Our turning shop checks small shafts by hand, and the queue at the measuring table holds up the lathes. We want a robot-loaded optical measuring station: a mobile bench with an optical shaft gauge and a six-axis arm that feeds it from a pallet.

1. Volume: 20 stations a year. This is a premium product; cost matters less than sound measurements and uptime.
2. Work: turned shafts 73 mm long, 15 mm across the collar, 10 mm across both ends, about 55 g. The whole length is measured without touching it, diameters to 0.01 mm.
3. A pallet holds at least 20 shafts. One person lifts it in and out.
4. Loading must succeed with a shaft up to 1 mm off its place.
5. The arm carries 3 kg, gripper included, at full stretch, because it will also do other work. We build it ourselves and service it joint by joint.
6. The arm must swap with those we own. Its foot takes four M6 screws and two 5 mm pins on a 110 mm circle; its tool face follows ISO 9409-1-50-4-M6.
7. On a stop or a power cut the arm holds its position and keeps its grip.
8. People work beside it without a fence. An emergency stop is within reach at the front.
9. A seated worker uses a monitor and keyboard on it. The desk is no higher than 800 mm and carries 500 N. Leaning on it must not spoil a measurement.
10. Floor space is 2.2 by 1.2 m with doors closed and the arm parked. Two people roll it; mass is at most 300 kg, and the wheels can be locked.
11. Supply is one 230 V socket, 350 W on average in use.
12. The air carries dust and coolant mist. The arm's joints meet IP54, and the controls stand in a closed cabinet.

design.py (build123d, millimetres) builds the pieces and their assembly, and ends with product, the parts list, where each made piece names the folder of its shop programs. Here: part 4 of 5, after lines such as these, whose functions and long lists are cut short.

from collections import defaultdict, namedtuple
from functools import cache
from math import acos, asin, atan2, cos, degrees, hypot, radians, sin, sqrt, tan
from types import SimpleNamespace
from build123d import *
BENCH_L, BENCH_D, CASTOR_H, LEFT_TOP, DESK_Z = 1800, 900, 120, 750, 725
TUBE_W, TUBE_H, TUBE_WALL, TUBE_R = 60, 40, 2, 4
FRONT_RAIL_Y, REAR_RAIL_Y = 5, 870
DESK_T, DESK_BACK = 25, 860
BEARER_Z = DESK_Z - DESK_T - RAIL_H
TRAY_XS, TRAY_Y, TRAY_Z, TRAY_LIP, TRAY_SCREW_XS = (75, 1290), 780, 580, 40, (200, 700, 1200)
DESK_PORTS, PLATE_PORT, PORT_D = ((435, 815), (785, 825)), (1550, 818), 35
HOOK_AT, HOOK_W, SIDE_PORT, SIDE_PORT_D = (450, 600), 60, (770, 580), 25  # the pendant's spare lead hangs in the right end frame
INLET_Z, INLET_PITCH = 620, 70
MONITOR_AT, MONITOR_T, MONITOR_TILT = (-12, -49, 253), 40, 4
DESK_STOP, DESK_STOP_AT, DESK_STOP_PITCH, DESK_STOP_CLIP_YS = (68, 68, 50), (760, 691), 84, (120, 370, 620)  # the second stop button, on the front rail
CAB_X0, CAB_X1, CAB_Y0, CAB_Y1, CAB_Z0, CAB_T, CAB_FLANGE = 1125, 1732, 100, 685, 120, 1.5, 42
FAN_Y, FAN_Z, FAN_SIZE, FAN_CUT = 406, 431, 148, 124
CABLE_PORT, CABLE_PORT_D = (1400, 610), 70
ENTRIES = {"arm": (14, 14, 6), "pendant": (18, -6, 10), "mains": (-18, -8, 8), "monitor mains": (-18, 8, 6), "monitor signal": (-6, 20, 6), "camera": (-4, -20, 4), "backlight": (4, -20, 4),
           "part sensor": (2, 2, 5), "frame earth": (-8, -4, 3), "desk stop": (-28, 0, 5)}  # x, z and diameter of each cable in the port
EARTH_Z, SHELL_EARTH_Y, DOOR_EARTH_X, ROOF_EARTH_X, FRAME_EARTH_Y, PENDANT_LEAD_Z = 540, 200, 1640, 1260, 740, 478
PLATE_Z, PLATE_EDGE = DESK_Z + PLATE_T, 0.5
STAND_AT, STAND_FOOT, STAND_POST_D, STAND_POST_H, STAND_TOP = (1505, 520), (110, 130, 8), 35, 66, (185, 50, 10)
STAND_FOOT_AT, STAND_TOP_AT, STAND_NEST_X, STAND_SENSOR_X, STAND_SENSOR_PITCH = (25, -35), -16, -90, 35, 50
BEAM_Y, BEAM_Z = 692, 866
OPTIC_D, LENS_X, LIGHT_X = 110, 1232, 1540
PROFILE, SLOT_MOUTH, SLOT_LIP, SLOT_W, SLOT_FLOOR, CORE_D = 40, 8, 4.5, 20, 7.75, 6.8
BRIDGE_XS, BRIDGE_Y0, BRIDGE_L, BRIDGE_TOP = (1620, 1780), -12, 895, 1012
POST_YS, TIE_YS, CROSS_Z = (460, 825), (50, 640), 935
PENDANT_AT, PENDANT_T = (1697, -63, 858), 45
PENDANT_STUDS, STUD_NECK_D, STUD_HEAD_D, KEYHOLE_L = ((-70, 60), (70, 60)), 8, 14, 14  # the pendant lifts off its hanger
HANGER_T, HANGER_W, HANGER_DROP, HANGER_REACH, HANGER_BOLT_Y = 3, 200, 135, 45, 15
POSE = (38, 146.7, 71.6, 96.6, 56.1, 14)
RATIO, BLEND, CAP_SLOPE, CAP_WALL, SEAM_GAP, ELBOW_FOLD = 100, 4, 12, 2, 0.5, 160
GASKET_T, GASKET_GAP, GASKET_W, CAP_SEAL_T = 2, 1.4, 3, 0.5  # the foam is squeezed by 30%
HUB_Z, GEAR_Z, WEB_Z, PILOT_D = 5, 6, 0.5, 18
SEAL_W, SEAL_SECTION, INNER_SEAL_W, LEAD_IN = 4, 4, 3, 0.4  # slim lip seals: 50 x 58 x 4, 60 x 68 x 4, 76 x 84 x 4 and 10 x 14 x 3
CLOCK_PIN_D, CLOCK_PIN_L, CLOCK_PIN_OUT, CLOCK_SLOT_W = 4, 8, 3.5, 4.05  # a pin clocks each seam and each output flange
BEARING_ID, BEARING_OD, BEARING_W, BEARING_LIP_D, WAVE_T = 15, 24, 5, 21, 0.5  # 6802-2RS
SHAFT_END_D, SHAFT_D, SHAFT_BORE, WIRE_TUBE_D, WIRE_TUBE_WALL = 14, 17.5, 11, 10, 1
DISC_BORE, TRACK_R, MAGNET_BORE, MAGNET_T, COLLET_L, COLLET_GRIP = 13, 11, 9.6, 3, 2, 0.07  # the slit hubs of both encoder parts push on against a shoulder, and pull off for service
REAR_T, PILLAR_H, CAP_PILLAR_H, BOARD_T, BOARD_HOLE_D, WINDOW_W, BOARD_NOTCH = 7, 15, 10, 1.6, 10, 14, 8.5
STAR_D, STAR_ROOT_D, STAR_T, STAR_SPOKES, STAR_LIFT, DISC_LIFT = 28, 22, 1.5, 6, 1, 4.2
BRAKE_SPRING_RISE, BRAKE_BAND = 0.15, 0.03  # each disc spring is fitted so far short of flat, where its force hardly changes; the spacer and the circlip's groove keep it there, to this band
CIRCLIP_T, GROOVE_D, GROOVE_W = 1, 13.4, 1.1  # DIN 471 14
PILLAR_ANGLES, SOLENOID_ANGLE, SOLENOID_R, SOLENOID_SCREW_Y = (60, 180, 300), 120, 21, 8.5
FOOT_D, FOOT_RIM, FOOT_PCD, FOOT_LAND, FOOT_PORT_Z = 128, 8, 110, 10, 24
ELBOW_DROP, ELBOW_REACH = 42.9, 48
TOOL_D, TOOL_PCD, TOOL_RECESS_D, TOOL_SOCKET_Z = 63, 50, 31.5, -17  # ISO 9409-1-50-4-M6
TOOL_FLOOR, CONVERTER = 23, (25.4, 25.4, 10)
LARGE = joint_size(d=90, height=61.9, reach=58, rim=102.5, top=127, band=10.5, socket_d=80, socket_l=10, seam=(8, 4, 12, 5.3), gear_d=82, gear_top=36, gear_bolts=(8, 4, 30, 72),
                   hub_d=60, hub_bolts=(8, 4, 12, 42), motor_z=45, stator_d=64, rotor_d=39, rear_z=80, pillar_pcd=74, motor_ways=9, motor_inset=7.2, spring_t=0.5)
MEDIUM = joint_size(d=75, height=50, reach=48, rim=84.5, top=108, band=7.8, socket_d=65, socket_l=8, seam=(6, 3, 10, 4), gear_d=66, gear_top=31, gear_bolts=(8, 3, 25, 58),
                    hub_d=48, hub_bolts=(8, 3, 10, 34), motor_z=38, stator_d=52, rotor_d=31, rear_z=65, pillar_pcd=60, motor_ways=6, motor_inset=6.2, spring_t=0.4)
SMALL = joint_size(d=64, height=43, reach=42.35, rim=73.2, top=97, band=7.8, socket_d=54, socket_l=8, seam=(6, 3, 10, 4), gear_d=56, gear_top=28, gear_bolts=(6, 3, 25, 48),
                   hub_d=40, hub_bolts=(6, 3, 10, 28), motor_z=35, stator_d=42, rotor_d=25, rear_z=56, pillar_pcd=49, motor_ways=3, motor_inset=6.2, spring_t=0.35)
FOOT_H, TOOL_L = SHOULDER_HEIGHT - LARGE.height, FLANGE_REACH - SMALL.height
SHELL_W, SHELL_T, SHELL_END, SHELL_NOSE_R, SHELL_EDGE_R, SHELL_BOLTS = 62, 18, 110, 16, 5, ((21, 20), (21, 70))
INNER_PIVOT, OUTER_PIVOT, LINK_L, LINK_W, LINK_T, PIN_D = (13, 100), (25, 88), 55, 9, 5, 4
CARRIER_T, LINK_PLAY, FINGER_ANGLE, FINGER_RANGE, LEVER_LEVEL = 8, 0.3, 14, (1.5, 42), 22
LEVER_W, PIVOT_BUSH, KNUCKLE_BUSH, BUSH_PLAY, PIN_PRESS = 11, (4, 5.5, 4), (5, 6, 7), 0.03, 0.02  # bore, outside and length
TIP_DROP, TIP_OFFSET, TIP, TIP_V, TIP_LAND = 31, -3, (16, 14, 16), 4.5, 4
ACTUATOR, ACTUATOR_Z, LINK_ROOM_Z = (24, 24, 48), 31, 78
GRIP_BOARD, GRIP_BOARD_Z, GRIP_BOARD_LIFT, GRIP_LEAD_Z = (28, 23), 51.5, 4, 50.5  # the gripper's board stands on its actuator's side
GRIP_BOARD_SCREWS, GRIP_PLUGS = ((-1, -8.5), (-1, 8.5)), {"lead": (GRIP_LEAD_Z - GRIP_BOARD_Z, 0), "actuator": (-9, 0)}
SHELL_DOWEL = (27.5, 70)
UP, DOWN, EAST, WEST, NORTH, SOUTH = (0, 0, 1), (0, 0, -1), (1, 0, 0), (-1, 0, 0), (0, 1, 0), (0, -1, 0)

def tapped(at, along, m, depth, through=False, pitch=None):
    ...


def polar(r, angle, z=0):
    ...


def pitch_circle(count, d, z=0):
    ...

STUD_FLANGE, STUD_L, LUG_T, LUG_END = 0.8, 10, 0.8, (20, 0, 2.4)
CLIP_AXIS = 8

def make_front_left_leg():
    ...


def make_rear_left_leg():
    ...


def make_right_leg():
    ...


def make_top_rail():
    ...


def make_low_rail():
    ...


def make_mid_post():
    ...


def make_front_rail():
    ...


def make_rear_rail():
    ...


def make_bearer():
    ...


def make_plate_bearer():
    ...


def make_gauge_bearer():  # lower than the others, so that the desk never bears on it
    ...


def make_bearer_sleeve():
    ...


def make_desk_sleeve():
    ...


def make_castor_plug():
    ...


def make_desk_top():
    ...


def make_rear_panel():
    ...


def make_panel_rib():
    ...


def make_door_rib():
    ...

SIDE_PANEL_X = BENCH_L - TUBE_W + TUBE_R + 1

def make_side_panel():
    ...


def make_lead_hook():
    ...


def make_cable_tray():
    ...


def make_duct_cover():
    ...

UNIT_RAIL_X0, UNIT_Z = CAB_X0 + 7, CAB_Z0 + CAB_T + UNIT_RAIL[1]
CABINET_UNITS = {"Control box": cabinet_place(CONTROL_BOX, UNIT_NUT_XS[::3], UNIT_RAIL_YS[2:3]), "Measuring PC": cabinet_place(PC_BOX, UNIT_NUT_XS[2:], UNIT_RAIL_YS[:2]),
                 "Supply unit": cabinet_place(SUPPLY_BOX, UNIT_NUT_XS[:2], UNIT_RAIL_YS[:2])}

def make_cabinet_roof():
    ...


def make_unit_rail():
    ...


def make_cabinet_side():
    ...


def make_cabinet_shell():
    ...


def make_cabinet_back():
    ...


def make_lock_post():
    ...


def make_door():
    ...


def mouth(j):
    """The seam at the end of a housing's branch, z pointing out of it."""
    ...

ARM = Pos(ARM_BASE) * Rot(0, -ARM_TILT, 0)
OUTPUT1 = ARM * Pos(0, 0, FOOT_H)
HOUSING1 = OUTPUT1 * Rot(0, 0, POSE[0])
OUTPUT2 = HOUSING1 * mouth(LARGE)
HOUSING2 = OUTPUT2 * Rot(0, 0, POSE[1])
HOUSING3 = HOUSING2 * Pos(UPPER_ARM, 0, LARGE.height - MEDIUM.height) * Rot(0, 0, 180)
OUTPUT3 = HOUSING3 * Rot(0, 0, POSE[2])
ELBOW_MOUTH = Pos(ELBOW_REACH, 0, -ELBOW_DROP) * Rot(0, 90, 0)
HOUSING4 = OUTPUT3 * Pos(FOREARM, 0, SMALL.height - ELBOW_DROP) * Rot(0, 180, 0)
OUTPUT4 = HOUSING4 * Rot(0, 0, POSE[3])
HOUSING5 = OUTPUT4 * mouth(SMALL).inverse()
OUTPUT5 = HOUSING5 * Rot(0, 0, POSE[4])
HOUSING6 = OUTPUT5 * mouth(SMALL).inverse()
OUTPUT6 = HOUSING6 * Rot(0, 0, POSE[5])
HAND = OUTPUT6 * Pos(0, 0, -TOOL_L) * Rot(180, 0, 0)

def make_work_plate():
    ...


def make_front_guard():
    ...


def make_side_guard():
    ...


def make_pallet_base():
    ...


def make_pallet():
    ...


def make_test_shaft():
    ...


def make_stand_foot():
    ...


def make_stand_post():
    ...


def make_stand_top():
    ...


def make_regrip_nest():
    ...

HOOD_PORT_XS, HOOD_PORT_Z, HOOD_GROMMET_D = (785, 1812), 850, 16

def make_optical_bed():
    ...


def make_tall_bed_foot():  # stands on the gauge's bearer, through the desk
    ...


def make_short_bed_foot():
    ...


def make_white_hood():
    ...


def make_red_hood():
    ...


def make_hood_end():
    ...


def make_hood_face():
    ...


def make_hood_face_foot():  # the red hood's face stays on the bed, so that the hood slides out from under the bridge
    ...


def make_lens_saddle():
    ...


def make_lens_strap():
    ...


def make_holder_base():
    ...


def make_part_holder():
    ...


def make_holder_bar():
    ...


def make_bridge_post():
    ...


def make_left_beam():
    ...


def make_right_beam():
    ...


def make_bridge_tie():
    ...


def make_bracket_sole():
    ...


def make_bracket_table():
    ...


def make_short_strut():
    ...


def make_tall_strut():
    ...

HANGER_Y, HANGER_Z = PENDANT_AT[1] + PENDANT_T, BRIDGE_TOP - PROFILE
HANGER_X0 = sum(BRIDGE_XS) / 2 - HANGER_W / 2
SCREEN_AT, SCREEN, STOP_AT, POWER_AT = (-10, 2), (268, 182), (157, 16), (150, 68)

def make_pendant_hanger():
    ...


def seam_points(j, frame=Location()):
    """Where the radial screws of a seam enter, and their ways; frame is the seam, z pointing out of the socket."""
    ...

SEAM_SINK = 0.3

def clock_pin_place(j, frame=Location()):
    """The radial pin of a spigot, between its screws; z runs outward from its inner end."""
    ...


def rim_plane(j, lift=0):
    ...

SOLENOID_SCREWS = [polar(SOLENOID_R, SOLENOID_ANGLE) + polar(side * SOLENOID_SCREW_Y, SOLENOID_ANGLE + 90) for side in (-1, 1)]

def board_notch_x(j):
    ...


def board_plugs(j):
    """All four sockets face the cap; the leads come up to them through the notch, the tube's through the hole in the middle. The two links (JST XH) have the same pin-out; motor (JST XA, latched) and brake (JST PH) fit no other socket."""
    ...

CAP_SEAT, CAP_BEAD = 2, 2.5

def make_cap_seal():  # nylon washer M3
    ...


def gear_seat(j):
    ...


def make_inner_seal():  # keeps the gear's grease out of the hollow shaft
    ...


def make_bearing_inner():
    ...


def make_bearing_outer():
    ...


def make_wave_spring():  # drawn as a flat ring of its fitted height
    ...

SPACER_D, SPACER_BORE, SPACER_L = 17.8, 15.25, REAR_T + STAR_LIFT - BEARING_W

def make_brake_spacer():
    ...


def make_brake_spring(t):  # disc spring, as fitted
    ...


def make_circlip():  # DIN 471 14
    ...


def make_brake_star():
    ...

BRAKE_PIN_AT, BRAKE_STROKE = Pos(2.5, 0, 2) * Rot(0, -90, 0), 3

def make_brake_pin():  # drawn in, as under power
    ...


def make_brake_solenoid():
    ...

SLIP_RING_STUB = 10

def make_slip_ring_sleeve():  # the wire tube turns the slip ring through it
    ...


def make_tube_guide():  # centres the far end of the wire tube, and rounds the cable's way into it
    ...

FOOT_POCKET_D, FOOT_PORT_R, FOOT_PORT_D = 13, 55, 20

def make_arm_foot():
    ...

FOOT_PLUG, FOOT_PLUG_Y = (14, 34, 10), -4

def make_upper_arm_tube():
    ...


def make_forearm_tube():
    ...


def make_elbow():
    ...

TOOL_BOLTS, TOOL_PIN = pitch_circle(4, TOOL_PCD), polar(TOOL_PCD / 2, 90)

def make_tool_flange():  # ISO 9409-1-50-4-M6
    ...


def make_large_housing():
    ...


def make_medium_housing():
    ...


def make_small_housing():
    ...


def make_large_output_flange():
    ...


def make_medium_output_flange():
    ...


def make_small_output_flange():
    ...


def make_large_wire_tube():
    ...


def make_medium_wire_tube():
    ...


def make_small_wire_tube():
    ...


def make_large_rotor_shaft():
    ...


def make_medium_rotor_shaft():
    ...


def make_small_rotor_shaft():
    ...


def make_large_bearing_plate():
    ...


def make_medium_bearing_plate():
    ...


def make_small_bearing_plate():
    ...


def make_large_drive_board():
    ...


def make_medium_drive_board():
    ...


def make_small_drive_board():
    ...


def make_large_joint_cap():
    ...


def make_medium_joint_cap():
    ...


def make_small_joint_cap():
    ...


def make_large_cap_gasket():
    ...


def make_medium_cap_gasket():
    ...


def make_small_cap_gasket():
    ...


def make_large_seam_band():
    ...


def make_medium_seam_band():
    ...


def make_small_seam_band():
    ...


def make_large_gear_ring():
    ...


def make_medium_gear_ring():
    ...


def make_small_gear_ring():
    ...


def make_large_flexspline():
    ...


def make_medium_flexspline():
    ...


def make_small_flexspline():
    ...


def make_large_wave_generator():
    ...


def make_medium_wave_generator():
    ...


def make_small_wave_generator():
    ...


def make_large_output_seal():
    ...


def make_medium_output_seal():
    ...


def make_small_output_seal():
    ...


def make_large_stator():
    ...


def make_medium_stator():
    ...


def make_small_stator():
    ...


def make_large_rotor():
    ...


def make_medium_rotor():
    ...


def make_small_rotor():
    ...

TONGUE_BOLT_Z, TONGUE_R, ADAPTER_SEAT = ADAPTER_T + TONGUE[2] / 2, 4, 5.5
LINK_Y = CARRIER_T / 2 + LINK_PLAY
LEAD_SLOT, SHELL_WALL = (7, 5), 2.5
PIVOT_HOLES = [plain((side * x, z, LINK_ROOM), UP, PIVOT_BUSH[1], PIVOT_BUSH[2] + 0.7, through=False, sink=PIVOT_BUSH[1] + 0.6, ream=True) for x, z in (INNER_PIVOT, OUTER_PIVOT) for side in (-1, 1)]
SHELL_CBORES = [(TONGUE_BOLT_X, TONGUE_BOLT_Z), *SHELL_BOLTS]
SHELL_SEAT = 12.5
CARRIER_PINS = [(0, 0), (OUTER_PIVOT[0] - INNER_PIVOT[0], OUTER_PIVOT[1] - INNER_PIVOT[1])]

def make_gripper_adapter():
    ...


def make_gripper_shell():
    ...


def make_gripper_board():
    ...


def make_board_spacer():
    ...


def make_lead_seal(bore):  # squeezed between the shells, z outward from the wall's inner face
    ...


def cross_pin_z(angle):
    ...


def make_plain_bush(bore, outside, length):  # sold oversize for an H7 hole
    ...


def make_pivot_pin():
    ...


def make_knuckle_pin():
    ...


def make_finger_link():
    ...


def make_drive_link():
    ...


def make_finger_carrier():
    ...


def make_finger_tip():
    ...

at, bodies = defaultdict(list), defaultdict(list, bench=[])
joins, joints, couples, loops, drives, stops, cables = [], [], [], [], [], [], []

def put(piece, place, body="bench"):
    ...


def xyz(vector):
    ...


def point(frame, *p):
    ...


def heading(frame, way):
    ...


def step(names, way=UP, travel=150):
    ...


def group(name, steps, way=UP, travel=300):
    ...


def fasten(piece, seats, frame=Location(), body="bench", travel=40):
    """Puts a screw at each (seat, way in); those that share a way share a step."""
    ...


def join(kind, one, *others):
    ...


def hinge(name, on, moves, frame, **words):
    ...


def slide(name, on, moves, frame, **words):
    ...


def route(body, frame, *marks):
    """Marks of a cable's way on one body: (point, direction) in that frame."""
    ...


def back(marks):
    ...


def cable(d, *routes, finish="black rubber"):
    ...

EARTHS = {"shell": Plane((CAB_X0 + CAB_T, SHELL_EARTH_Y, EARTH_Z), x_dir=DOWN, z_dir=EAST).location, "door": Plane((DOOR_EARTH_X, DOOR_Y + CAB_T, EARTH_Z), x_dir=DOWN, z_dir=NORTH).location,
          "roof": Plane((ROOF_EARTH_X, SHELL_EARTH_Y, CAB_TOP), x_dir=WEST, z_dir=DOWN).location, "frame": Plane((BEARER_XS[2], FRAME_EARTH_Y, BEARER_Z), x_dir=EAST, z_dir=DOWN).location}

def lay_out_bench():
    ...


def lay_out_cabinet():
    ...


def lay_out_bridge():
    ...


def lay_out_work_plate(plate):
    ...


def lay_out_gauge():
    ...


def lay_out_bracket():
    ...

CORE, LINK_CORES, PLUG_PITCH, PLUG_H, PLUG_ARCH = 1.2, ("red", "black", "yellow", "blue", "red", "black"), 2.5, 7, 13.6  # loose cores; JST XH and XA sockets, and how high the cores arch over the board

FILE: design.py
def lay_out_joint(name, size, j, frame, output, fixed, turning, torques, speed, span):
    """One joint module, built aside, and its cap, which goes on when the links are plugged. frame is its housing, on body `fixed`; output is its flange, on body `turning`."""
    up, down, spin = heading(frame, UP), heading(frame, DOWN), f"{name} rotor"
    part = lambda piece, z=0, body=fixed: put(f"{size} {piece}", frame * Pos(0, 0, z), body)
    shared = lambda piece, z, body=fixed: put(piece, frame * Pos(0, 0, z), body)
    case, coil, shaft, magnets = part("housing"), part("stator"), part("rotor shaft", body=spin), part("rotor", body=spin)
    front, rear = ([shared("Bearing inner ring", z, spin), shared("Bearing outer ring", z)] for z in (j.motor_z - BEARING_W, j.rear_z))
    spring, plate = shared("Wave spring", j.rear_z + BEARING_W), part("bearing plate", j.rear_z)
    spacer, star = shared("Brake spacer", j.star_z - SPACER_L, spin), put("Brake star", frame * Pos(0, 0, j.star_z) * Rot(0, 0, 180 / STAR_SPOKES), f"{name} star")
    cone, clip = shared({"Large": "Brake spring", "Medium": "Elbow brake spring", "Small": "Wrist brake spring"}[size], j.star_z + STAR_T, spin), shared("Circlip", j.clip_z, spin)
    disc, inner_seal = shared("Motor encoder disc", j.disc_z, spin), shared("Inner seal", j.cam_z - INNER_SEAL_W, spin)
    gear = [part("gear ring"), put(f"{size} flexspline", output, turning), part("wave generator", body=spin)]
    flange, tube = put(f"{size} output flange", output, turning), put(f"{size} wire tube", output * Pos(0, 0, WEB_Z), turning)
    pins = [put("Clocking pin", place, turning) for place in (output * Pos(j.hub_bolts[3] / 2, 0, HUB_Z - CLOCK_PIN_L / 2), clock_pin_place(j, output))]
    seal, magnet = part("output seal", HUB_Z - SEAL_W), put("Output encoder ring", output * Pos(0, 0, j.magnet_z), turning)
    brake = frame * Rot(0, 0, SOLENOID_ANGLE) * Pos(SOLENOID_R, 0, j.rear_top)
    solenoid = [put("Brake solenoid", brake, fixed), put("Brake pin", brake * BRAKE_PIN_AT, f"{name} brake")]
    join("glue", case, coil, front[1])
    join("glue", plate, rear[1])  # retaining compound, which sets under the wave spring's preload
    join("glue", shaft, magnets)
    join("glue", tube, flange)
    join("press", shaft, front[0], rear[0], gear[2], disc)
    join("press", tube, magnet)
    join("press", flange, *pins)
    join("press", gear[2], inner_seal)
    join("snap", shaft, clip)
    join("press", case, seal)
    pillars = lambda z: [(polar(j.pillar_pcd / 2, a, z), DOWN) for a in PILLAR_ANGLES]
    # The wave generator is pressed on alone, with the shaft's bare rear end on the anvil; the cup then slides over it
    steps = [step(case, up), step(coil, up), *group(spin, [step(shaft, up), step(magnets, up), step(front, down), step(rear, up)], up), step(spring, up), step(plate, up),
             *fasten("Board pillar", pillars(j.rear_top), frame, fixed), step(gear[2], down), step(inner_seal, down),
             step(spacer, up), step(star, up), step(cone, up), step(clip, up), step(solenoid, up),
             *fasten("Solenoid screw, thread lock", [(p + (0, 0, j.rear_top + 1.5), DOWN) for p in SOLENOID_SCREWS], frame, fixed), step(disc, up), step(gear[:2], down),
             *fasten(f"Gear screw M{j.gear_bolts[1]}x{j.gear_bolts[2]}, thread lock", [(p, UP) for p in pitch_circle(j.gear_bolts[0], j.gear_bolts[3], gear_seat(j))], frame, fixed), step(seal, down),
             *group(f"{name} output", [step(flange, up), step(pins[0], up, 20), step(pins[1], heading(output, EAST), 20), step(tube, up)], down),
             *fasten(f"Flange screw M{j.hub_bolts[1]}x{j.hub_bolts[2]}, thread lock", [(p, UP) for p in pitch_circle(j.hub_bolts[0], j.hub_bolts[3], WEB_Z)], output, turning),
             step(magnet, up), step(board := part("drive board", j.board_z), up), *fasten("Cap pillar", pillars(j.board_z + BOARD_T), frame, fixed)]
    if span is None:
        slip_ring = [shared("Slip ring stator", j.board_z + BOARD_T), put("Slip ring rotor", output * Pos(0, 0, j.board_z + BOARD_T), turning)]
        sleeve = put("Slip ring sleeve", output * Pos(0, 0, j.board_z + BOARD_T - SLIP_RING_STUB), turning)
        join("glue", board, slip_ring[0])
        join("press", sleeve, tube, slip_ring[1])
        steps += [step(sleeve, up), step(slip_ring, up)]
    else:
        join("glue", board, guide := shared("Tube guide", j.board_z))
        steps.append(step(guide, up))
    gasket, cap = put(f"{size} cap gasket", frame * rim_plane(j, GASKET_GAP - GASKET_T).location, fixed), part("joint cap")
    join("glue", cap, gasket)
    lid = [*group(f"{name} cap", [step(cap, up), step(gasket, down)], up, 60), *fasten("Cap seal", pillars(j.pillar_top + CAP_SEAT), frame, fixed), *fasten("Joint cap screw", pillars(j.pillar_top + CAP_SEAT + CAP_SEAL_T), frame, fixed)]
    on, moves = (turning, fixed) if j is LARGE else (fixed, turning)
    hinge(name, on, moves, frame, **({"range": [round(v, 1) for v in span]} if span else {}))
    hinge(spin, fixed, spin, frame * Pos(0, 0, j.motor_z))
    hinge(f"{name} star", spin, f"{name} star", frame * Pos(0, 0, j.star_z), holds_by=[cone, star])  # a friction seat: the star slips if the pin catches it at speed
    slide(f"{name} brake", fixed, f"{name} brake", brake * BRAKE_PIN_AT, range=[0, BRAKE_STROKE], holds_by=solenoid)  # held in by the coil, pushed out by the unit's own spring
    couples.append({"follows": spin, "drive": name, "ratio": RATIO if j is LARGE else -RATIO, "between": [gear[2], gear[1]], "unit": True})
    drives.append({"joint": name, "by": [coil, magnets], "rated": torques[0], "peak": torques[1], "speed": speed, "brake": True})
    x, plugs, notch, top = j.stator_d / 2 - 3, board_plugs(j), board_notch_x(j), j.board_z + BOARD_T
    for k, colour in ((-1, "red"), (0, "yellow"), (1, "white")):  # motor phases
        pin = Vector(plugs["motor"][0] + PLUG_PITCH * k * j.motor_ways / 3, plugs["motor"][1], top + PLUG_H)
        over = Vector(notch / 2 + 1, plugs["motor"][1] / 2 - 2.5 - 1.3 * k, top + PLUG_H + 6)
        cable(CORE, route(fixed, frame, ((x, 1.5 * k - 2, j.stack[1] + 2.5), UP), ((x + 0.3, 1.5 * k - 2, j.rear_top), UP), ((notch + 3.2 + 1.4 * k, -5.6, j.board_z), UP), (over, (-1, -0.6, 0)), (pin, DOWN)), finish=f"{colour} plastic")
    for k, colour in ((-1, "blue"), (1, "black")):  # brake
        cable(1, route(fixed, brake, ((1.5 * k, -5.5, 5), SOUTH)), route(fixed, frame, (polar(TRACK_R + 6.5 + 0.6 * k, 55, j.rear_top + 6), polar(1, -35)), ((notch + 3.2 + 0.7 * k, 5.6, j.board_z), UP),
                                                                         ((notch + 2 + k, 8.5, top + PLUG_H + 5), (-0.5, 1, 0)), ((plugs["brake"][0] + k, plugs["brake"][1], top + PLUG_H - 1), DOWN)), finish=f"{colour} plastic")
    return steps, lid

def seam(size, j, frame, body):
    """The radial screws of one seam and the band over them."""
    steps = fasten(f"Seam screw M{j.seam[1]}x{j.seam[2]}, thread lock", [(p + way * SEAM_SINK, way) for p, way in seam_points(j)], frame, body, 20)
    return steps + [{"put": [put(f"{size} seam band", frame, body)], "in_place": "opened"}]


def core_offset(k):
    return polar(CORE + 0.05, 60 * k)


def pin_y(k):
    return (k - 2.5) * PLUG_PITCH


def through_tube(j, frame, fixed, turning, k):
    """Core k, from the plug on top of a joint's board down its wire tube."""
    x, top, core = board_plugs(j)["tube"][0], j.board_z + BOARD_T, core_offset(k)
    return route(fixed, frame, ((x, pin_y(k), top + PLUG_H), UP), ((x / 2, (pin_y(k) + core.Y) / 2, top + PLUG_ARCH), (1, (pin_y(k) - core.Y) / x, 0)), (core + (0, 0, top + 4), DOWN),
                 (core + (0, 0, j.board_z - 8), DOWN)) + route(turning, frame, (core + (0, 0, WEB_Z), DOWN))


def through_window(j, frame, body, k):
    """Core k, from the middle of a housing's branch up through the board's notch to its plug."""
    bend, x, rise, top, y = j.reach + WEB_Z - j.window_x - 4.5, board_plugs(j)["window"][0], board_notch_x(j) + 3.5, j.board_z + BOARD_T, pin_y(k) / 2
    return route(body, frame, ((j.window_x + 4.5, y, j.height + bend), (-0.1, 0, 1)), ((rise, y, j.board_z), UP), ((rise, 1.5 * y, top + PLUG_ARCH - 4.5), UP), (((x + rise) / 2, pin_y(k), top + PLUG_ARCH), WEST),
                 ((x, pin_y(k), top + PLUG_H), DOWN))


def lay_out_links(k, colour):
    """One core of the link from the foot to each joint in turn."""
    core = core_offset(k)
    link = lambda *routes: cable(CORE, *routes, finish=f"{colour} plastic")
    inward = lambda j, frame, body: route(body, frame * mouth(j), (core + (0, 0, WEB_Z), DOWN)) + through_window(j, frame, body, k)
    link(route("bench", ARM, ((pin_y(k) * 0.7, FOOT_PLUG_Y - FOOT_PLUG[1] / 2, FOOT_PLUG[2] / 2), SOUTH), ((pin_y(k) * 0.6, -32, 22), UP), (core + (0, 0, 65), UP)), back(through_tube(LARGE, HOUSING1, "shoulder", "bench", k)))
    link(through_tube(LARGE, HOUSING2, "upper arm", "shoulder", k), through_window(LARGE, HOUSING1, "shoulder", k))
    link(back(inward(LARGE, HOUSING2, "upper arm")), inward(MEDIUM, HOUSING3, "upper arm"))
    link(through_tube(MEDIUM, HOUSING3, "upper arm", "forearm", k), route("forearm", OUTPUT3, (core + (0, 0, -15), DOWN), ((28, core.Y, core.X - ELBOW_DROP), EAST)), inward(SMALL, HOUSING4, "forearm"))
    link(through_tube(SMALL, HOUSING4, "forearm", "wrist 1", k), through_window(SMALL, HOUSING5, "wrist 1", k))
    link(through_tube(SMALL, HOUSING5, "wrist 1", "wrist 2", k), through_window(SMALL, HOUSING6, "wrist 2", k))
    top, x = SMALL.board_z + BOARD_T, board_plugs(SMALL)["tube"][0]
    link(route("wrist 2", HOUSING6, (polar(6.25, 180 - 3.5 * pin_y(k), top + 12), WEST), ((x, pin_y(k), top + PLUG_H), DOWN)))


def clocked(tube, body, *seams):
    """Steps that press a link tube's two pins in."""
    steps = [step(tube)]
    for j, frame in seams:
        join("press", tube, pin := put("Clocking pin", clock_pin_place(j, frame), body))
        steps.append(step(pin, heading(frame, EAST), 20))
    return steps


def lay_out_arm():
    """Each joint comes with the link that leaves through its wire tube. That link's plug goes in through the next housing's window and the notch of its board, and is seated from the open cap end."""
    full = lambda k: (-360 - POSE[k], 360 - POSE[k])
    large, medium, small = ((40, 56), 180), ((24, 28), 180), ((7.8, 12), 360)
    upper, elbow_mouth, fore = HOUSING2 * mouth(LARGE), HOUSING3 * mouth(MEDIUM), OUTPUT3 * ELBOW_MOUTH
    out = lambda frame: heading(frame, UP)
    base, base_cap = lay_out_joint("base", "Large", LARGE, HOUSING1, OUTPUT1, "shoulder", "bench", *large, full(0))
    shoulder, shoulder_cap = lay_out_joint("shoulder", "Large", LARGE, HOUSING2, OUTPUT2, "upper arm", "shoulder", *large, full(1))
    elbow, elbow_cap = lay_out_joint("elbow", "Medium", MEDIUM, HOUSING3, OUTPUT3, "upper arm", "forearm", *medium, (-ELBOW_FOLD - ELBOW_BENT, ELBOW_FOLD - ELBOW_BENT))
    order = group("base joint", base, out(OUTPUT1), 60) + seam("Large", LARGE, OUTPUT1, "bench")
    order += group("shoulder joint", shoulder, out(OUTPUT2), 60) + seam("Large", LARGE, OUTPUT2, "shoulder") + base_cap
    order += group("upper arm tube", clocked(put("Upper arm tube", upper, "upper arm"), "upper arm", (LARGE, upper), (MEDIUM, elbow_mouth)), out(upper), 60) + seam("Large", LARGE, upper, "upper arm")
    order += group("elbow joint", elbow, out(upper), 60) + seam("Medium", MEDIUM, elbow_mouth, "upper arm") + shoulder_cap + elbow_cap
    order += [step(put("Elbow", OUTPUT3, "forearm"), -out(OUTPUT3), 60), *seam("Medium", MEDIUM, OUTPUT3, "forearm")]
    order += group("forearm tube", clocked(put("Forearm tube", fore, "forearm"), "forearm", (SMALL, fore), (SMALL, HOUSING4 * mouth(SMALL))), out(fore), 60) + seam("Small", SMALL, fore, "forearm")
    links, last = ("forearm", "wrist 1", "wrist 2", "hand"), out(fore)
    for k, (frame, output) in enumerate(((HOUSING4, OUTPUT4), (HOUSING5, OUTPUT5), (HOUSING6, OUTPUT6))):
        module, cap = lay_out_joint(f"wrist {k + 1}", "Small", SMALL, frame, output, links[k], links[k + 1], *small, full(k + 3) if k < 2 else None)
        order += group(f"wrist {k + 1} joint", module, last, 30) + seam("Small", SMALL, frame * mouth(SMALL), links[k]) + cap
        last = -out(frame)
    flange, converter = put("Tool flange", OUTPUT6, "hand"), put("Tool supply", OUTPUT6 * Pos(0, 0, -TOOL_FLOOR), "hand")
    join("glue", flange, converter)  # heat-conducting adhesive
    order += group("tool end", [step(flange), step(converter, -last, 40)], last, 30) + seam("Small", SMALL, OUTPUT6, "hand")
    order.append(step(put("Tool socket", OUTPUT6 * Pos(TOOL_D / 2, 0, TOOL_SOCKET_Z) * Rot(0, 90, 0), "hand"), heading(OUTPUT6, EAST), 30))
    for k, colour in enumerate(LINK_CORES):
        lay_out_links(k, colour)
    cable(3, route("hand", OUTPUT6, ((0, 0, SMALL.board_z + BOARD_T - SLIP_RING_STUB), DOWN), ((0, 0, CONVERTER[2] - TOOL_FLOOR), DOWN)))
    for y, colour in zip((-2.1, -0.7, 0.7, 2.1), LINK_CORES):  # feed, return and bus pair, from the converter to the socket
        cable(CORE, route("hand", OUTPUT6, ((CONVERTER[0] / 2, y, TOOL_SOCKET_Z), EAST), ((TOOL_D / 2 - 8, y, TOOL_SOCKET_Z), EAST)), finish=f"{colour} plastic")
    return order


ELBOW_BENT = POSE[2] - 180  # at 162 degrees either way the wrist's housing meets the shoulder's


def lay_out_gripper():
    down = heading(HAND, UP)
    adapter, pin = put("Gripper adapter", HAND, "hand"), put("Flange pin", OUTPUT6 * Pos(TOOL_PIN - (0, 0, TOOL_L + 6)), "hand")
    join("press", "Tool flange-1", pin)  # m6 in the standard's H7, a light drive fit; the adapter shuts it in
    order = [step(pin, down, 20), step(adapter, down, 30), *fasten("Adapter screw M6x12, thread lock", [(p + (0, 0, ADAPTER_SEAT), DOWN) for p in TOOL_BOLTS], HAND, "hand")]
    halves = [HAND * Rot(0, 0, turn) * Rot(90, 0, 0) for turn in (0, 180)]
    shells = [put("Gripper shell", half, "hand") for half in halves]
    actuator = [put("Actuator case", HAND * Pos(0, 0, ACTUATOR_Z), "hand"), put("Actuator rod", HAND * Pos(0, 0, cross_pin_z(FINGER_ANGLE)), "rod")]
    front, board = heading(halves[0], UP), HAND * Plane((ACTUATOR[0] / 2 + GRIP_BOARD_LIFT, 0, GRIP_BOARD_Z), x_dir=UP, z_dir=EAST).location
    drive = [step(actuator), step([put("Board spacer", board * Pos(*p, -GRIP_BOARD_LIFT), "hand") for p in GRIP_BOARD_SCREWS], heading(board, UP), 20), step(put("Gripper board", board, "hand"), heading(board, UP), 20),
             *fasten("Board screw, thread lock", [((*p, BOARD_T), DOWN) for p in GRIP_BOARD_SCREWS], board, "hand")]
    fingers = {}
    for side, half in zip(("right", "left"), halves):
        face, swing = heading(half, UP), Rot(0, 0, -FINGER_ANGLE)
        knuckle = half * Pos(INNER_PIVOT) * Pos(polar(LINK_L, 90 - FINGER_ANGLE))
        carrier = put("Finger carrier", knuckle * Pos(0, 0, -CARRIER_T / 2), f"{side} finger")
        tip = knuckle * Plane((-TIP_OFFSET, TIP_DROP, 0), x_dir=WEST, z_dir=NORTH).location
        bushes = [put("Knuckle bush", knuckle * Pos(*p, -KNUCKLE_BUSH[2] / 2), f"{side} finger") for p in CARRIER_PINS]
        join("press", carrier, *bushes)
        finger = [step(carrier, face), step(bushes, face, 20), step(put("Finger tip", tip, f"{side} finger"), heading(tip, EAST), 20), *fasten("Tip screw", [((-5, 0, 0), EAST)], tip, f"{side} finger")]
        for kind, pivot, piece in (("inner", INNER_PIVOT, "Drive link"), ("outer", OUTER_PIVOT, "Finger link")):
            link, body = half * Pos(pivot) * swing, f"{side} {kind} link"
            plates = [put(piece, link * Pos(0, 0, LINK_Y), body), put("Finger link", link * Pos(0, 0, -LINK_Y) * Rot(0, 180, 0), body)]
            pins = [put("Pivot pin", link, body), put("Knuckle pin", link * Pos(0, LINK_L, 0), body)]
            for plate in plates:
                join("press", plate, *pins)
            finger += [step(pins[1], face, 30), step(plates[0], face, 30), step(pins[0], -face, 30), step(plates[1], -face, 30)]
            hinge(f"{side} {kind}", "hand", body, link)
        hinge(f"{side} knuckle", f"{side} inner link", f"{side} finger", knuckle)
        loops.append({"between": [f"{side} finger", f"{side} outer link"], "at": xyz(point(knuckle, CARRIER_PINS[1])), "axis": xyz(face)})
        loops.append({"between": [f"{side} inner link", "rod"], "type": "slot", "at": xyz(point(half, 0, cross_pin_z(FINGER_ANGLE), LINK_Y + LINK_T / 2)), "axis": xyz(face),
                      "along": xyz(heading(half, polar(1, LEVER_LEVEL - FINGER_ANGLE)))})
        fingers[side] = group(f"{side} finger", finger, front, 40)
    covers = []
    for name, shell, half in zip(("front shell", "rear shell"), shells, halves):
        bushes, dowel = [put("Pivot bush", half * Pos(hole.at), "hand") for hole in PIVOT_HOLES], put("Shell pin", half * Pos(*SHELL_DOWEL, -4), "hand")
        join("press", shell, *bushes, dowel)
        covers.append(group(name, [step(shell), step([*bushes, dowel], heading(half, DOWN), 20)], front, 40))
    seals = [put(piece, HAND * Plane((side * (SHELL_W / 2 - SHELL_WALL), 0, GRIP_LEAD_Z), x_dir=UP, z_dir=(side, 0, 0)).location, "hand") for piece, side in (("Lead seal", 1), ("Blank seal", -1))]
    # The rear shell is the fixture: everything drops into it from the front
    steps = covers[1] + fingers["left"] + group("gripper drive", drive, front, 40) + fingers["right"] + [step(seals, front, 30)] + covers[0]
    for half in halves:
        steps += fasten("Gripper screw M4x20, thread lock", [((*p, SHELL_SEAT), DOWN) for p in SHELL_BOLTS], half, "hand")
    order += group("gripper", steps, down, 30)
    for half in halves:
        order += fasten("Gripper screw M4x20, thread lock", [((*SHELL_CBORES[0], SHELL_SEAT), DOWN)], half, "hand")
    slide("grip", "hand", "rod", HAND * Pos(0, 0, ACTUATOR_Z + ACTUATOR[2]), range=[round(cross_pin_z(a) - cross_pin_z(FINGER_ANGLE), 2) for a in FINGER_RANGE])
    drives.append({"joint": "grip", "by": actuator, "rated": 400, "peak": 600, "speed": 12})  # its screw locks itself
    socket_z = -TOOL_L - TOOL_SOCKET_Z
    cable(4, route("hand", HAND, ((TOOL_D / 2 + 20, 0, socket_z), EAST), ((100, 0, 18), UP), ((SHELL_W / 2 + 20, 0, GRIP_LEAD_Z), WEST)), route("hand", board, ((*GRIP_PLUGS["lead"], BOARD_T + 6), DOWN)))
    end, x = -GRIP_BOARD[0] / 2 - 1.5, GRIP_PLUGS["actuator"][0]
    for k, colour in enumerate(("red", "black", "white", "blue", "yellow", "green")):  # the actuator's motor and encoder
        y = 2 * (k - 2.5)
        cable(1, route("hand", board, ((end, y, -GRIP_BOARD_LIFT), UP), ((end, y, BOARD_T + 6), UP), (((end + x) / 2, y, BOARD_T + 9.3), EAST), ((x, y, BOARD_T + 6), DOWN)), finish=f"{colour} plastic")
    return order


def lay_out_desk():
    pendant = Plane(PENDANT_AT, x_dir=EAST, z_dir=SOUTH).location
    order = [step(put("Pendant hanger", Plane((HANGER_X0, 0, 0), x_dir=NORTH, z_dir=EAST)), SOUTH), *fasten("Button screw M6x12", [((x, HANGER_BOLT_Y, HANGER_Z - HANGER_T), UP) for x in BRIDGE_XS])]
    parts = [put("Pendant", pendant), put("Pendant screen", pendant * Pos(*SCREEN_AT, -4)), put("Stop button collar", pendant * Pos(STOP_AT)), put("Stop button", pendant * Pos(STOP_AT)), put("Power button", pendant * Pos(POWER_AT))]
    join("rests", parts[0], "Pendant hanger-1")
    order.append({"put": parts, "path": [[0, 0, KEYHOLE_L], [0, -150, 0]]})
    stand = Pos(400, 692, DESK_Z)
    screen = stand * Pos(MONITOR_AT) * Rot(90 - MONITOR_TILT, 0, 0)
    order.append(step([put("Monitor stand", stand), put("Monitor", screen), put("Monitor screen", screen * Pos(0, 2, -3))]))
    order.append(step([put("Keyboard", Pos(440, 392, DESK_Z)), put("Mouse", Pos(790, 318, DESK_Z) * Rot(0, 0, 140))]))
    for name in ("Monitor stand-1", "Keyboard-1", "Mouse-1"):
        join("rests", name, "Desk top-1")
    stop = Plane((DESK_STOP_AT[0], FRONT_RAIL_Y, DESK_STOP_AT[1]), x_dir=EAST, z_dir=SOUTH).location
    order.append(step([put("Desk stop", stop), put("Desk stop button", stop * Pos(0, 0, DESK_STOP[2] - 10))], SOUTH))
    order += fasten("Panel screw", [((side * DESK_STOP_PITCH / 2, 0, 3), DOWN) for side in (-1, 1)], stop)
    return order


def lay_out_bench_cables():
    """Lays the cables outside the arm, and gives the steps that put in their clips."""
    def lead(d, *marks, **words):
        cable(d, route("bench", Location(), *marks), **words)

    def lead_in(name, outside, end, **words):
        """A cable that comes through the port and ends on top of a unit in the cabinet."""
        dx, dz, d = ENTRIES[name]
        x, z = CABLE_PORT[0] + dx, CABLE_PORT[1] + dz
        over_box = [((end[0], 330, z - 10), SOUTH)] * (end[2] < box)
        lead(d, *outside, ((x, CAB_Y1 + 30, z), SOUTH), ((x, CAB_Y1 - 20, z), SOUTH), *over_box, (end, DOWN), **words)

    def lug(name):
        return point(EARTHS[name] * Pos(0, 0, STUD_FLANGE), LUG_END), heading(EARTHS[name], EAST)

    def along_tray(x, lane):
        """From x to the tray's end, lying on its floor."""
        return [((u, TRAY_Y + 10 + 12 * lane, TRAY_Z + 5), EAST) for u in (x, TRAY_XS[1] - 10)]

    box, pc, supply = (UNIT_Z + size[2] for size, *_ in CABINET_UNITS.values())
    port_z, hung = CABLE_PORT[1], BENCH_L + CLIP_AXIS
    down_plate = lambda dx, dy: [((PLATE_PORT[0] + dx, PLATE_PORT[1] + dy, z), DOWN) for z in (PLATE_Z + 2, DESK_Z - DESK_T - 5)]
    gland, middle, post = point(ARM, 0, FOOT_PORT_R + 22, FOOT_PORT_Z), sum(BRIDGE_XS) / 2, (BRIDGE_XS[0] - PROFILE / 2, POST_YS[1], 850)
    lead_in("arm", [(point(ARM, 0, FOOT_PLUG_Y + FOOT_PLUG[1] / 2, FOOT_PLUG[2] / 2), NORTH), (point(ARM, 0, FOOT_PORT_R - 8, FOOT_PORT_Z), NORTH), (gland, NORTH),
                    ((1690, 476, 1062), DOWN), ((middle, 515, BRIDGE_TOP + CLIP_AXIS), NORTH), ((middle, TIE_YS[1], BRIDGE_TOP + CLIP_AXIS), NORTH),
                    ((1680, 760, 985), (-0.3, 1, -0.5)), ((1620, 792, 945), (-1, 0.1, -0.5)), ((post[0] - CLIP_AXIS, *post[1:]), DOWN), *down_plate(7, 3)], (1420, 520, box))
    recess, (hook_y, hook_z) = SIDE_PANEL_X + 12, HOOK_AT
    coil = [mark for x in (recess, recess + 12, recess + 24) for mark in (((x, hook_y - 200, 440), UP), ((x, hook_y, hook_z + 10), NORTH), ((x, hook_y + 200, 440), DOWN), ((x, hook_y, 270), SOUTH))]
    lead_in("pendant", [((1682, -41, PENDANT_AT[2] - 114), DOWN), ((1690, -41, 640), (0.2, 0, -1)), ((1775, -40, 505), (1, 0.15, -0.7)), ((hung, 10, PENDANT_LEAD_Z), (0, 1, -0.3)), ((1785, 150, 360), (-0.2, 1, -0.3)),
                        *coil[:-2], ((recess + 36, SIDE_PORT[0] - 70, SIDE_PORT[1]), (0.2, 1, 0)), ((SIDE_PANEL_X + 8, *SIDE_PORT), WEST), ((1600, *SIDE_PORT), WEST)], (1460, 520, box))  # 3 m lift off the hook with the pendant
    lead_in("mains", [((TUBE_W / 2 + 22, TRAY_Y + 20, INLET_Z - 10), EAST), *along_tray(200, 0)], (1310, 220, supply))
    stop_x, stop_z = DESK_STOP_AT
    lead_in("desk stop", [((stop_x, -15, stop_z - DESK_STOP[1] / 2), DOWN), ((stop_x, 20, 640), NORTH), *[((stop_x, v, DESK_Z - DESK_T - CLIP_AXIS), NORTH) for v in (*DESK_STOP_CLIP_YS, 740)],
                          ((stop_x + 5, TRAY_Y + 22, 640), (0.3, 0, -1)), along_tray(stop_x + 100, 1)[0], ((TRAY_XS[1] - 5, TRAY_Y + 15, TRAY_Z + 20), EAST)], (1290, 520, box))  # over the rear panel into the tray
    for name, x, side, lane, end in (("monitor mains", 325, -1, 2, (1270, 225, supply)), ("monitor signal", 480, 1, 3, (1500, 210, pc))):
        u, v = DESK_PORTS[0]
        lead_in(name, [((x, 662, 876), DOWN), ((400 + (x - 400) * 0.6, 750, 775), (u - x, 150, -20)), *[((u + 5 * side, v, z), DOWN) for z in (DESK_Z + 2, BEARER_Z - 10)], *along_tray(u + 100 + 10 * side, lane)], end)
    out_of_hood = lambda x, out, port: [((x, BEAM_Y, BEAM_Z), (out, 0, 0)), ((port, BEAM_Y + 40, HOOD_PORT_Z), NORTH), ((port, BEAM_Y + 100, HOOD_PORT_Z), NORTH)]
    lead_in("camera", [*out_of_hood(LENS_X - 418, -1, HOOD_PORT_XS[0]), *[((*DESK_PORTS[1], z), DOWN) for z in (800, BEARER_Z - 20)], *along_tray(DESK_PORTS[1][0] + 90, 4)], (1540, 210, pc))
    lead_in("backlight", [*out_of_hood(LIGHT_X + 255, 1, HOOD_PORT_XS[1]), ((HOOD_PORT_XS[1] + 2, 818, 810), DOWN), ((1790, 795, PLATE_Z + 6), WEST), ((1600, 795, PLATE_Z + 6), WEST), ((1565, 803, PLATE_Z + 18), (-1, 0.5, 0)),
                          *down_plate(-2, -7)], (1290, 200, supply))
    x, y, z = STAND_AT[0] + STAND_SENSOR_X, STAND_AT[1], PLATE_Z + STAND_FOOT[2] + STAND_POST_H + STAND_TOP[2] + 6
    lead_in("part sensor", [((x - 42, y - 12, z), WEST), ((x - 62, y - 36, z - 4), (0.4, -1, -0.3)), ((x - 42, y - 50, 790), DOWN), ((x - 5, y - 48, PLATE_Z + 13), EAST), ((1562, y - 30, PLATE_Z + 13), (1, 1, 0)),
                            ((1570, y + 30, PLATE_Z + 12), NORTH), ((1545, 595, PLATE_Z + 3), NORTH), ((1543, 785, PLATE_Z + 3), NORTH), ((1543, 810, PLATE_Z + 16), NORTH), *down_plate(-7, 6)], (1330, 200, supply), finish="grey plastic")
    lead(7, ((1240, 230, supply), UP), ((1240, 320, 605), (0, 1, 0.3)), ((1240, 420, box), DOWN))  # mains to the control box
    lead(7, ((1350, 230, supply), UP), ((1410, 230, 495), EAST), ((1460, 230, pc), DOWN))  # mains to the PC
    lead(5, ((1350, 170, supply), UP), ((1410, 170, 485), EAST), ((1450, 170, pc), DOWN), finish="grey plastic")  # I/O module to the PC
    lead(5, ((1220, 230, supply), UP), ((1220, 320, 600), (0, 1, 0.3)), ((1220, 410, box), DOWN), finish="grey plastic")  # I/O module to the control box
    lead(4, ((1200, 230, supply), UP), ((1182, 290, 435), (-0.1, 1, 0)), ((CAB_X0 + 50, FAN_Y - 52, FAN_Z - 40), WEST))  # fan
    lead_in("frame earth", [lug("frame"), ((1300, 760, port_z + 25), (1, 0, -0.3))], (1255, 200, supply), finish="green plastic")
    lead(3, lug("shell"), ((1200, 175, supply), DOWN), finish="green plastic")
    lead(3, lug("roof"), ((1215, 190, 600), DOWN), ((1220, 175, supply), DOWN), finish="green plastic")
    cable(3, route("door", Location(), lug("door")), route("bench", Location(), ((1700, 130, 460), (0, 1, -0.2)), ((1600, 150, 515), WEST), ((1310, 165, supply), DOWN)), finish="green plastic")
    steps = []
    for profile_name, seat in (("Bridge tie-3", Plane((middle, TIE_YS[1], BRIDGE_TOP), x_dir=EAST, z_dir=UP)), ("Bridge post-2", Plane(post, x_dir=NORTH, z_dir=WEST)),
                               *[("Desk top-1", Plane((DESK_STOP_AT[0], v, DESK_Z - DESK_T), x_dir=EAST, z_dir=DOWN)) for v in DESK_STOP_CLIP_YS]):
        join("glue", profile_name, clip := put("Cable clip", seat))
        steps.append(step(clip, seat.z_dir, 20))
    return steps


STEEL, SHEET, ALU = "mild steel S235", "steel DC01", "aluminium 6061-T6"
WHITE, RED, GREY, BLUE, BLACK, BRIGHT = "#dddcd5 paint", "#741420 paint", "#7c7a78 paint", "#93bfdc plastic", "#222326 paint", "aluminium"
GEAR = "strain wave reducer size {}, ratio 100, with crossed-roller output bearing"
MOTOR = "frameless brushless motor {} mm, 48 V, {} N m"
SOLENOID = "spring-applied pin brake solenoid 48 V 2 W, stroke 3"
ACTUATOR_NAME = "self-locking lead screw actuator with encoder, 24 V 1 A, 600 N"
CASTOR, HINGE, LOCK = "twin-wheel swivel castor 100 with brake, M10 stem, 100 kg", "piano hinge 510", "quarter-turn latch with wing knob and detent"
BEARING = "ball bearing 6802-2RS, 15 x 24 x 5"
MONITOR, PENDANT = "monitor 23.6 inch, 230 V 25 W", "teach pendant 12 inch with emergency stop button"
DESK_STOP_UNIT = "latching emergency stop button with two break contacts, in a surface housing"


def made(folder, material, finish, **words):
    return {"folder": folder, "material": material, "finish": finish, **words}


def male(d, pitch, z0, z1):
    return {"male": True, "d": d, "pitch": pitch, "from": [0, 0, z0], "to": [0, 0, z1]}


def bought(name, finish=None, grams=None, threads=(), **words):
    threads = [t if isinstance(t, dict) else {"male": False, "d": t.tap[0], "pitch": t.tap[1], "from": xyz(t.at), "to": xyz(t.at + t.along * t.tap_depth)} for t in threads]
    return {key: value for key, value in {"bought": name, "finish": finish, "grams": grams, "threads": threads, **words}.items() if value}


def pillar_threads(h, stud):
    return [male(3, 0.5, 0, -stud), tapped((0, 0, h), DOWN, 3, 7)]


def brake_band(seat, face):
    """A face of the brake's stack, placed from the face that meets the rear bearing; each is given as (radius, z)."""
    return {"general": "ISO 2768-mK", "datums": [[seat[0], 0, seat[1]]], "features": [{"at": [face[0], 0, face[1]], "place": BRAKE_BAND}]}


def shaft_band(j):
    return brake_band(((BEARING_ID + SHAFT_D) / 4, j.rear_z), ((GROOVE_D + SHAFT_END_D) / 4, j.clip_z + CIRCLIP_T))


def spacer_band():
    r = (SPACER_D + SPACER_BORE) / 4
    return brake_band((r, 0), (r, SPACER_L))


def arm_move(angles, grip, seconds):
    return {"move": dict(zip(("base", "shoulder", "elbow", "wrist 1", "wrist 2", "wrist 3", "grip"), (*angles, grip))), "seconds": seconds}


HOME, OVER_GAUGE, UNDER_WAY, OVER_PALLET = (0, 0, 0, 0, 0, 0), (-5.5, 10.3, -1.4, 12.4, -2.7, 5.8), (27, 35.6, -12.1, 13.1, 16.5, -23.8), (60.2, 42.8, -7.8, 22, 39.7, -47.9)
AT_GAUGE, OFF_GAUGE = (0.61, -1.14, 0.42, -0.98, 0.36, -0.58), (-0.81, 1.79, -0.42, 1.92, -0.38, 0.88)  # at a nest the hand moves straight up and down
AT_PALLET, OFF_PALLET = (58.18, 15.76, -1.31, 1.31, 38.27, -46.48), (58.4, 19.56, -3.03, 3.41, 38.42, -46.64)
WIDE, SHUT = 4, -2.67


if __name__ == "__main__":
    order = lay_out_bench() + lay_out_cabinet()
    bridge, work_plate = lay_out_bridge()
    order += bridge + lay_out_gauge() + lay_out_work_plate(work_plate) + lay_out_bracket() + lay_out_arm() + lay_out_gripper() + lay_out_desk()
    order += lay_out_bench_cables()

    assembly = Compound(children=[
        *[place * make_front_left_leg() for place in at["Front left leg"]],  # Front left leg
        *[place * make_rear_left_leg() for place in at["Rear left leg"]],  # Rear left leg
        *[place * make_right_leg() for place in at["Right leg"]],  # Right leg
        *[place * make_top_rail() for place in at["Top rail"]],  # Top rail
        *[place * make_low_rail() for place in at["Low rail"]],  # Low rail
        *[place * make_mid_post() for place in at["Mid post"]],  # Mid post
        *[place * make_front_rail() for place in at["Front rail"]],  # Front rail
        *[place * make_rear_rail() for place in at["Rear rail"]],  # Rear rail
        *[place * make_bearer() for place in at["Bearer"]],  # Bearer
        *[place * make_plate_bearer() for place in at["Plate bearer"]],  # Plate bearer
        *[place * make_gauge_bearer() for place in at["Gauge bearer"]],  # Gauge bearer
        *[place * make_bearer_sleeve() for place in at["Bearer sleeve"]],  # Bearer sleeve
        *[place * make_castor_plug() for place in at["Castor plug"]],  # Castor plug
        *[place * make_desk_sleeve() for place in at["Desk sleeve"]],  # Desk sleeve
        *[place * make_desk_top() for place in at["Desk top"]],  # Desk top
        *[place * make_rear_panel() for place in at["Rear panel"]],  # Rear panel
        *[place * make_panel_rib() for place in at["Panel rib"]],  # Panel rib
        *[place * make_side_panel() for place in at["Side panel"]],  # Side panel
        *[place * make_lead_hook() for place in at["Lead hook"]],  # Lead hook
        *[place * make_cable_tray() for place in at["Cable tray"]],  # Cable tray
        *[place * make_cabinet_shell() for place in at["Cabinet shell"]],  # Cabinet shell
        *[place * make_cabinet_side() for place in at["Cabinet side"]],  # Cabinet side
        *[place * make_cabinet_back() for place in at["Cabinet back"]],  # Cabinet back
        *[place * make_cabinet_roof() for place in at["Cabinet roof"]],  # Cabinet roof
        *[place * make_door_rib() for place in at["Roof rib"]],  # Roof rib
        *[place * make_unit_rail() for place in at["Unit rail"]],  # Unit rail
        *[place * make_lock_post() for place in at["Lock post"]],  # Lock post
        *[place * make_white_hood() for place in at["White hood"]],  # White hood
        *[place * make_duct_cover() for place in at["Duct cover"]],  # Duct cover
        *[place * make_door() for place in at["Door"]],  # Door
        *[place * make_door_rib() for place in at["Door rib"]],  # Door rib
        *[place * make_red_hood() for place in at["Red hood"]],  # Red hood
        *[place * make_hood_face_foot() for place in at["Hood face foot"]],  # Hood face foot
        *[place * make_hood_end() for place in at["White hood end"]],  # White hood end
        *[place * make_hood_face() for place in at["White hood face"]],  # White hood face
        *[place * make_hood_end() for place in at["Red hood end"]],  # Red hood end
        *[place * make_hood_face() for place in at["Red hood face"]],  # Red hood face
        *[place * make_pendant_hanger() for place in at["Pendant hanger"]],  # Pendant hanger
        *[place * make_work_plate() for place in at["Work plate"]],  # Work plate
        *[place * make_front_guard() for place in at["Front guard"]],  # Front guard
        *[place * make_side_guard() for place in at["Side guard"]],  # Side guard
        *[place * make_pallet() for place in at["Pallet"]],  # Pallet
        *[place * make_pallet_base() for place in at["Pallet base"]],  # Pallet base
        *[place * make_stand_foot() for place in at["Stand foot"]],  # Stand foot
        *[place * make_stand_post() for place in at["Stand post"]],  # Stand post
        *[place * make_stand_top() for place in at["Stand top"]],  # Stand top
        *[place * make_tall_bed_foot() for place in at["Tall bed foot"]],  # Tall bed foot
        *[place * make_short_bed_foot() for place in at["Short bed foot"]],  # Short bed foot
        *[place * make_bracket_sole() for place in at["Bracket sole"]],  # Bracket sole
        *[place * make_bracket_table() for place in at["Bracket table"]],  # Bracket table
        *[place * make_short_strut() for place in at["Short strut"]],  # Short strut
        *[place * make_tall_strut() for place in at["Tall strut"]],  # Tall strut
        *[place * make_arm_foot() for place in at["Arm foot"]],  # Arm foot
        *[place * make_upper_arm_tube() for place in at["Upper arm tube"]],  # Upper arm tube
        *[place * make_forearm_tube() for place in at["Forearm tube"]],  # Forearm tube
        *[place * make_tool_flange() for place in at["Tool flange"]],  # Tool flange
        *[place * make_gripper_adapter() for place in at["Gripper adapter"]],  # Gripper adapter
        *[place * make_finger_carrier() for place in at["Finger carrier"]],  # Finger carrier
        *[place * make_regrip_nest() for place in at["Regrip nest"]],  # Regrip nest
        *[place * make_test_shaft() for place in at["Test shaft"]],  # Test shaft
        *[place * make_optical_bed() for place in at["Optical bed"]],  # Optical bed
        *[place * make_lens_saddle() for place in at["Lens saddle"]],  # Lens saddle
        *[place * make_lens_strap() for place in at["Lens strap"]],  # Lens strap
        *[place * make_holder_base() for place in at["Holder base"]],  # Holder base
        *[place * make_holder_bar() for place in at["Holder bar"]],  # Holder bar
        *[place * make_part_holder() for place in at["Part holder"]],  # Part holder
        *[place * make_bridge_post() for place in at["Bridge post"]],  # Bridge post
        *[place * make_left_beam() for place in at["Left beam"]],  # Left beam
        *[place * make_right_beam() for place in at["Right beam"]],  # Right beam
        *[place * make_bridge_tie() for place in at["Bridge tie"]],  # Bridge tie
        *[place * make_elbow() for place in at["Elbow"]],  # Elbow
        *[place * make_brake_star() for place in at["Brake star"]],  # Brake star
        *[place * make_brake_spacer() for place in at["Brake spacer"]],  # Brake spacer
        *[place * make_tube_guide() for place in at["Tube guide"]],  # Tube guide
        *[place * make_gripper_shell() for place in at["Gripper shell"]],  # Gripper shell
        *[place * make_drive_link() for place in at["Drive link"]],  # Drive link
        *[place * make_finger_link() for place in at["Finger link"]],  # Finger link
        *[place * make_finger_tip() for place in at["Finger tip"]],  # Finger tip
        *[place * make_pivot_pin() for place in at["Pivot pin"]],  # Pivot pin
        *[place * make_knuckle_pin() for place in at["Knuckle pin"]],  # Knuckle pin
        *[place * make_gripper_board() for place in at["Gripper board"]],  # Gripper board
        *[place * make_large_housing() for place in at["Large housing"]],  # Large housing
        *[place * make_large_output_flange() for place in at["Large output flange"]],  # Large output flange
        *[place * make_large_wire_tube() for place in at["Large wire tube"]],  # Large wire tube
        *[place * make_large_rotor_shaft() for place in at["Large rotor shaft"]],  # Large rotor shaft
        *[place * make_large_bearing_plate() for place in at["Large bearing plate"]],  # Large bearing plate
        *[place * make_large_drive_board() for place in at["Large drive board"]],  # Large drive board
        *[place * make_large_joint_cap() for place in at["Large joint cap"]],  # Large joint cap
        *[place * make_large_cap_gasket() for place in at["Large cap gasket"]],  # Large cap gasket
        *[place * make_large_seam_band() for place in at["Large seam band"]],  # Large seam band
        *[place * make_large_gear_ring() for place in at["Large gear ring"]],  # Large gear ring
        *[place * make_large_flexspline() for place in at["Large flexspline"]],  # Large flexspline

        *[place * make_large_wave_generator() for place in at["Large wave generator"]],  # Large wave generator
        *[place * make_large_stator() for place in at["Large stator"]],  # Large stator
        *[place * make_large_rotor() for place in at["Large rotor"]],  # Large rotor
        *[place * make_large_output_seal() for place in at["Large output seal"]],  # Large output seal
        *[place * make_medium_housing() for place in at["Medium housing"]],  # Medium housing
        *[place * make_medium_output_flange() for place in at["Medium output flange"]],  # Medium output flange
        *[place * make_medium_wire_tube() for place in at["Medium wire tube"]],  # Medium wire tube
        *[place * make_medium_rotor_shaft() for place in at["Medium rotor shaft"]],  # Medium rotor shaft
        *[place * make_medium_bearing_plate() for place in at["Medium bearing plate"]],  # Medium bearing plate
        *[place * make_medium_drive_board() for place in at["Medium drive board"]],  # Medium drive board
        *[place * make_medium_joint_cap() for place in at["Medium joint cap"]],  # Medium joint cap
        *[place * make_medium_cap_gasket() for place in at["Medium cap gasket"]],  # Medium cap gasket
        *[place * make_medium_seam_band() for place in at["Medium seam band"]],  # Medium seam band
        *[place * make_medium_gear_ring() for place in at["Medium gear ring"]],  # Medium gear ring
        *[place * make_medium_flexspline() for place in at["Medium flexspline"]],  # Medium flexspline
        *[place * make_medium_wave_generator() for place in at["Medium wave generator"]],  # Medium wave generator
        *[place * make_medium_stator() for place in at["Medium stator"]],  # Medium stator
        *[place * make_medium_rotor() for place in at["Medium rotor"]],  # Medium rotor
        *[place * make_medium_output_seal() for place in at["Medium output seal"]],  # Medium output seal
        *[place * make_small_housing() for place in at["Small housing"]],  # Small housing
        *[place * make_small_output_flange() for place in at["Small output flange"]],  # Small output flange
        *[place * make_small_wire_tube() for place in at["Small wire tube"]],  # Small wire tube
        *[place * make_small_rotor_shaft() for place in at["Small rotor shaft"]],  # Small rotor shaft
        *[place * make_small_bearing_plate() for place in at["Small bearing plate"]],  # Small bearing plate
        *[place * make_small_drive_board() for place in at["Small drive board"]],  # Small drive board
        *[place * make_small_joint_cap() for place in at["Small joint cap"]],  # Small joint cap
        *[place * make_small_cap_gasket() for place in at["Small cap gasket"]],  # Small cap gasket
        *[place * make_small_seam_band() for place in at["Small seam band"]],  # Small seam band
        *[place * make_small_gear_ring() for place in at["Small gear ring"]],  # Small gear ring
        *[place * make_small_flexspline() for place in at["Small flexspline"]],  # Small flexspline
        *[place * make_small_wave_generator() for place in at["Small wave generator"]],  # Small wave generator
        *[place * make_small_stator() for place in at["Small stator"]],  # Small stator
        *[place * make_small_rotor() for place in at["Small rotor"]],  # Small rotor
        *[place * make_small_output_seal() for place in at["Small output seal"]],  # Small output seal
        *[place * make_inner_seal() for place in at["Inner seal"]],  # Inner seal
        *[place * make_bearing_inner() for place in at["Bearing inner ring"]],  # Bearing inner ring
        *[place * make_bearing_outer() for place in at["Bearing outer ring"]],  # Bearing outer ring
        *[place * make_wave_spring() for place in at["Wave spring"]],  # Wave spring
        *[place * make_brake_solenoid() for place in at["Brake solenoid"]],  # Brake solenoid
        *[place * make_brake_pin() for place in at["Brake pin"]],  # Brake pin
        *[place * make_brake_spring(LARGE.spring_t) for place in at["Brake spring"]],  # Brake spring
        *[place * make_brake_spring(MEDIUM.spring_t) for place in at["Elbow brake spring"]],  # Elbow brake spring
        *[place * make_brake_spring(SMALL.spring_t) for place in at["Wrist brake spring"]],  # Wrist brake spring
        *[place * make_circlip() for place in at["Circlip"]],  # Circlip
        *[place * make_cap_seal() for place in at["Cap seal"]],  # Cap seal
        *[place * make_slip_ring_sleeve() for place in at["Slip ring sleeve"]],  # Slip ring sleeve
        *[place * make_plain_bush(*PIVOT_BUSH) for place in at["Pivot bush"]],  # Pivot bush
        *[place * make_plain_bush(*KNUCKLE_BUSH) for place in at["Knuckle bush"]],  # Knuckle bush
        *[place * make_board_spacer() for place in at["Board spacer"]],  # Board spacer
        *[place * make_lead_seal(4) for place in at["Lead seal"]],  # Lead seal
        *[place * make_lead_seal(0) for place in at["Blank seal"]],  # Blank seal
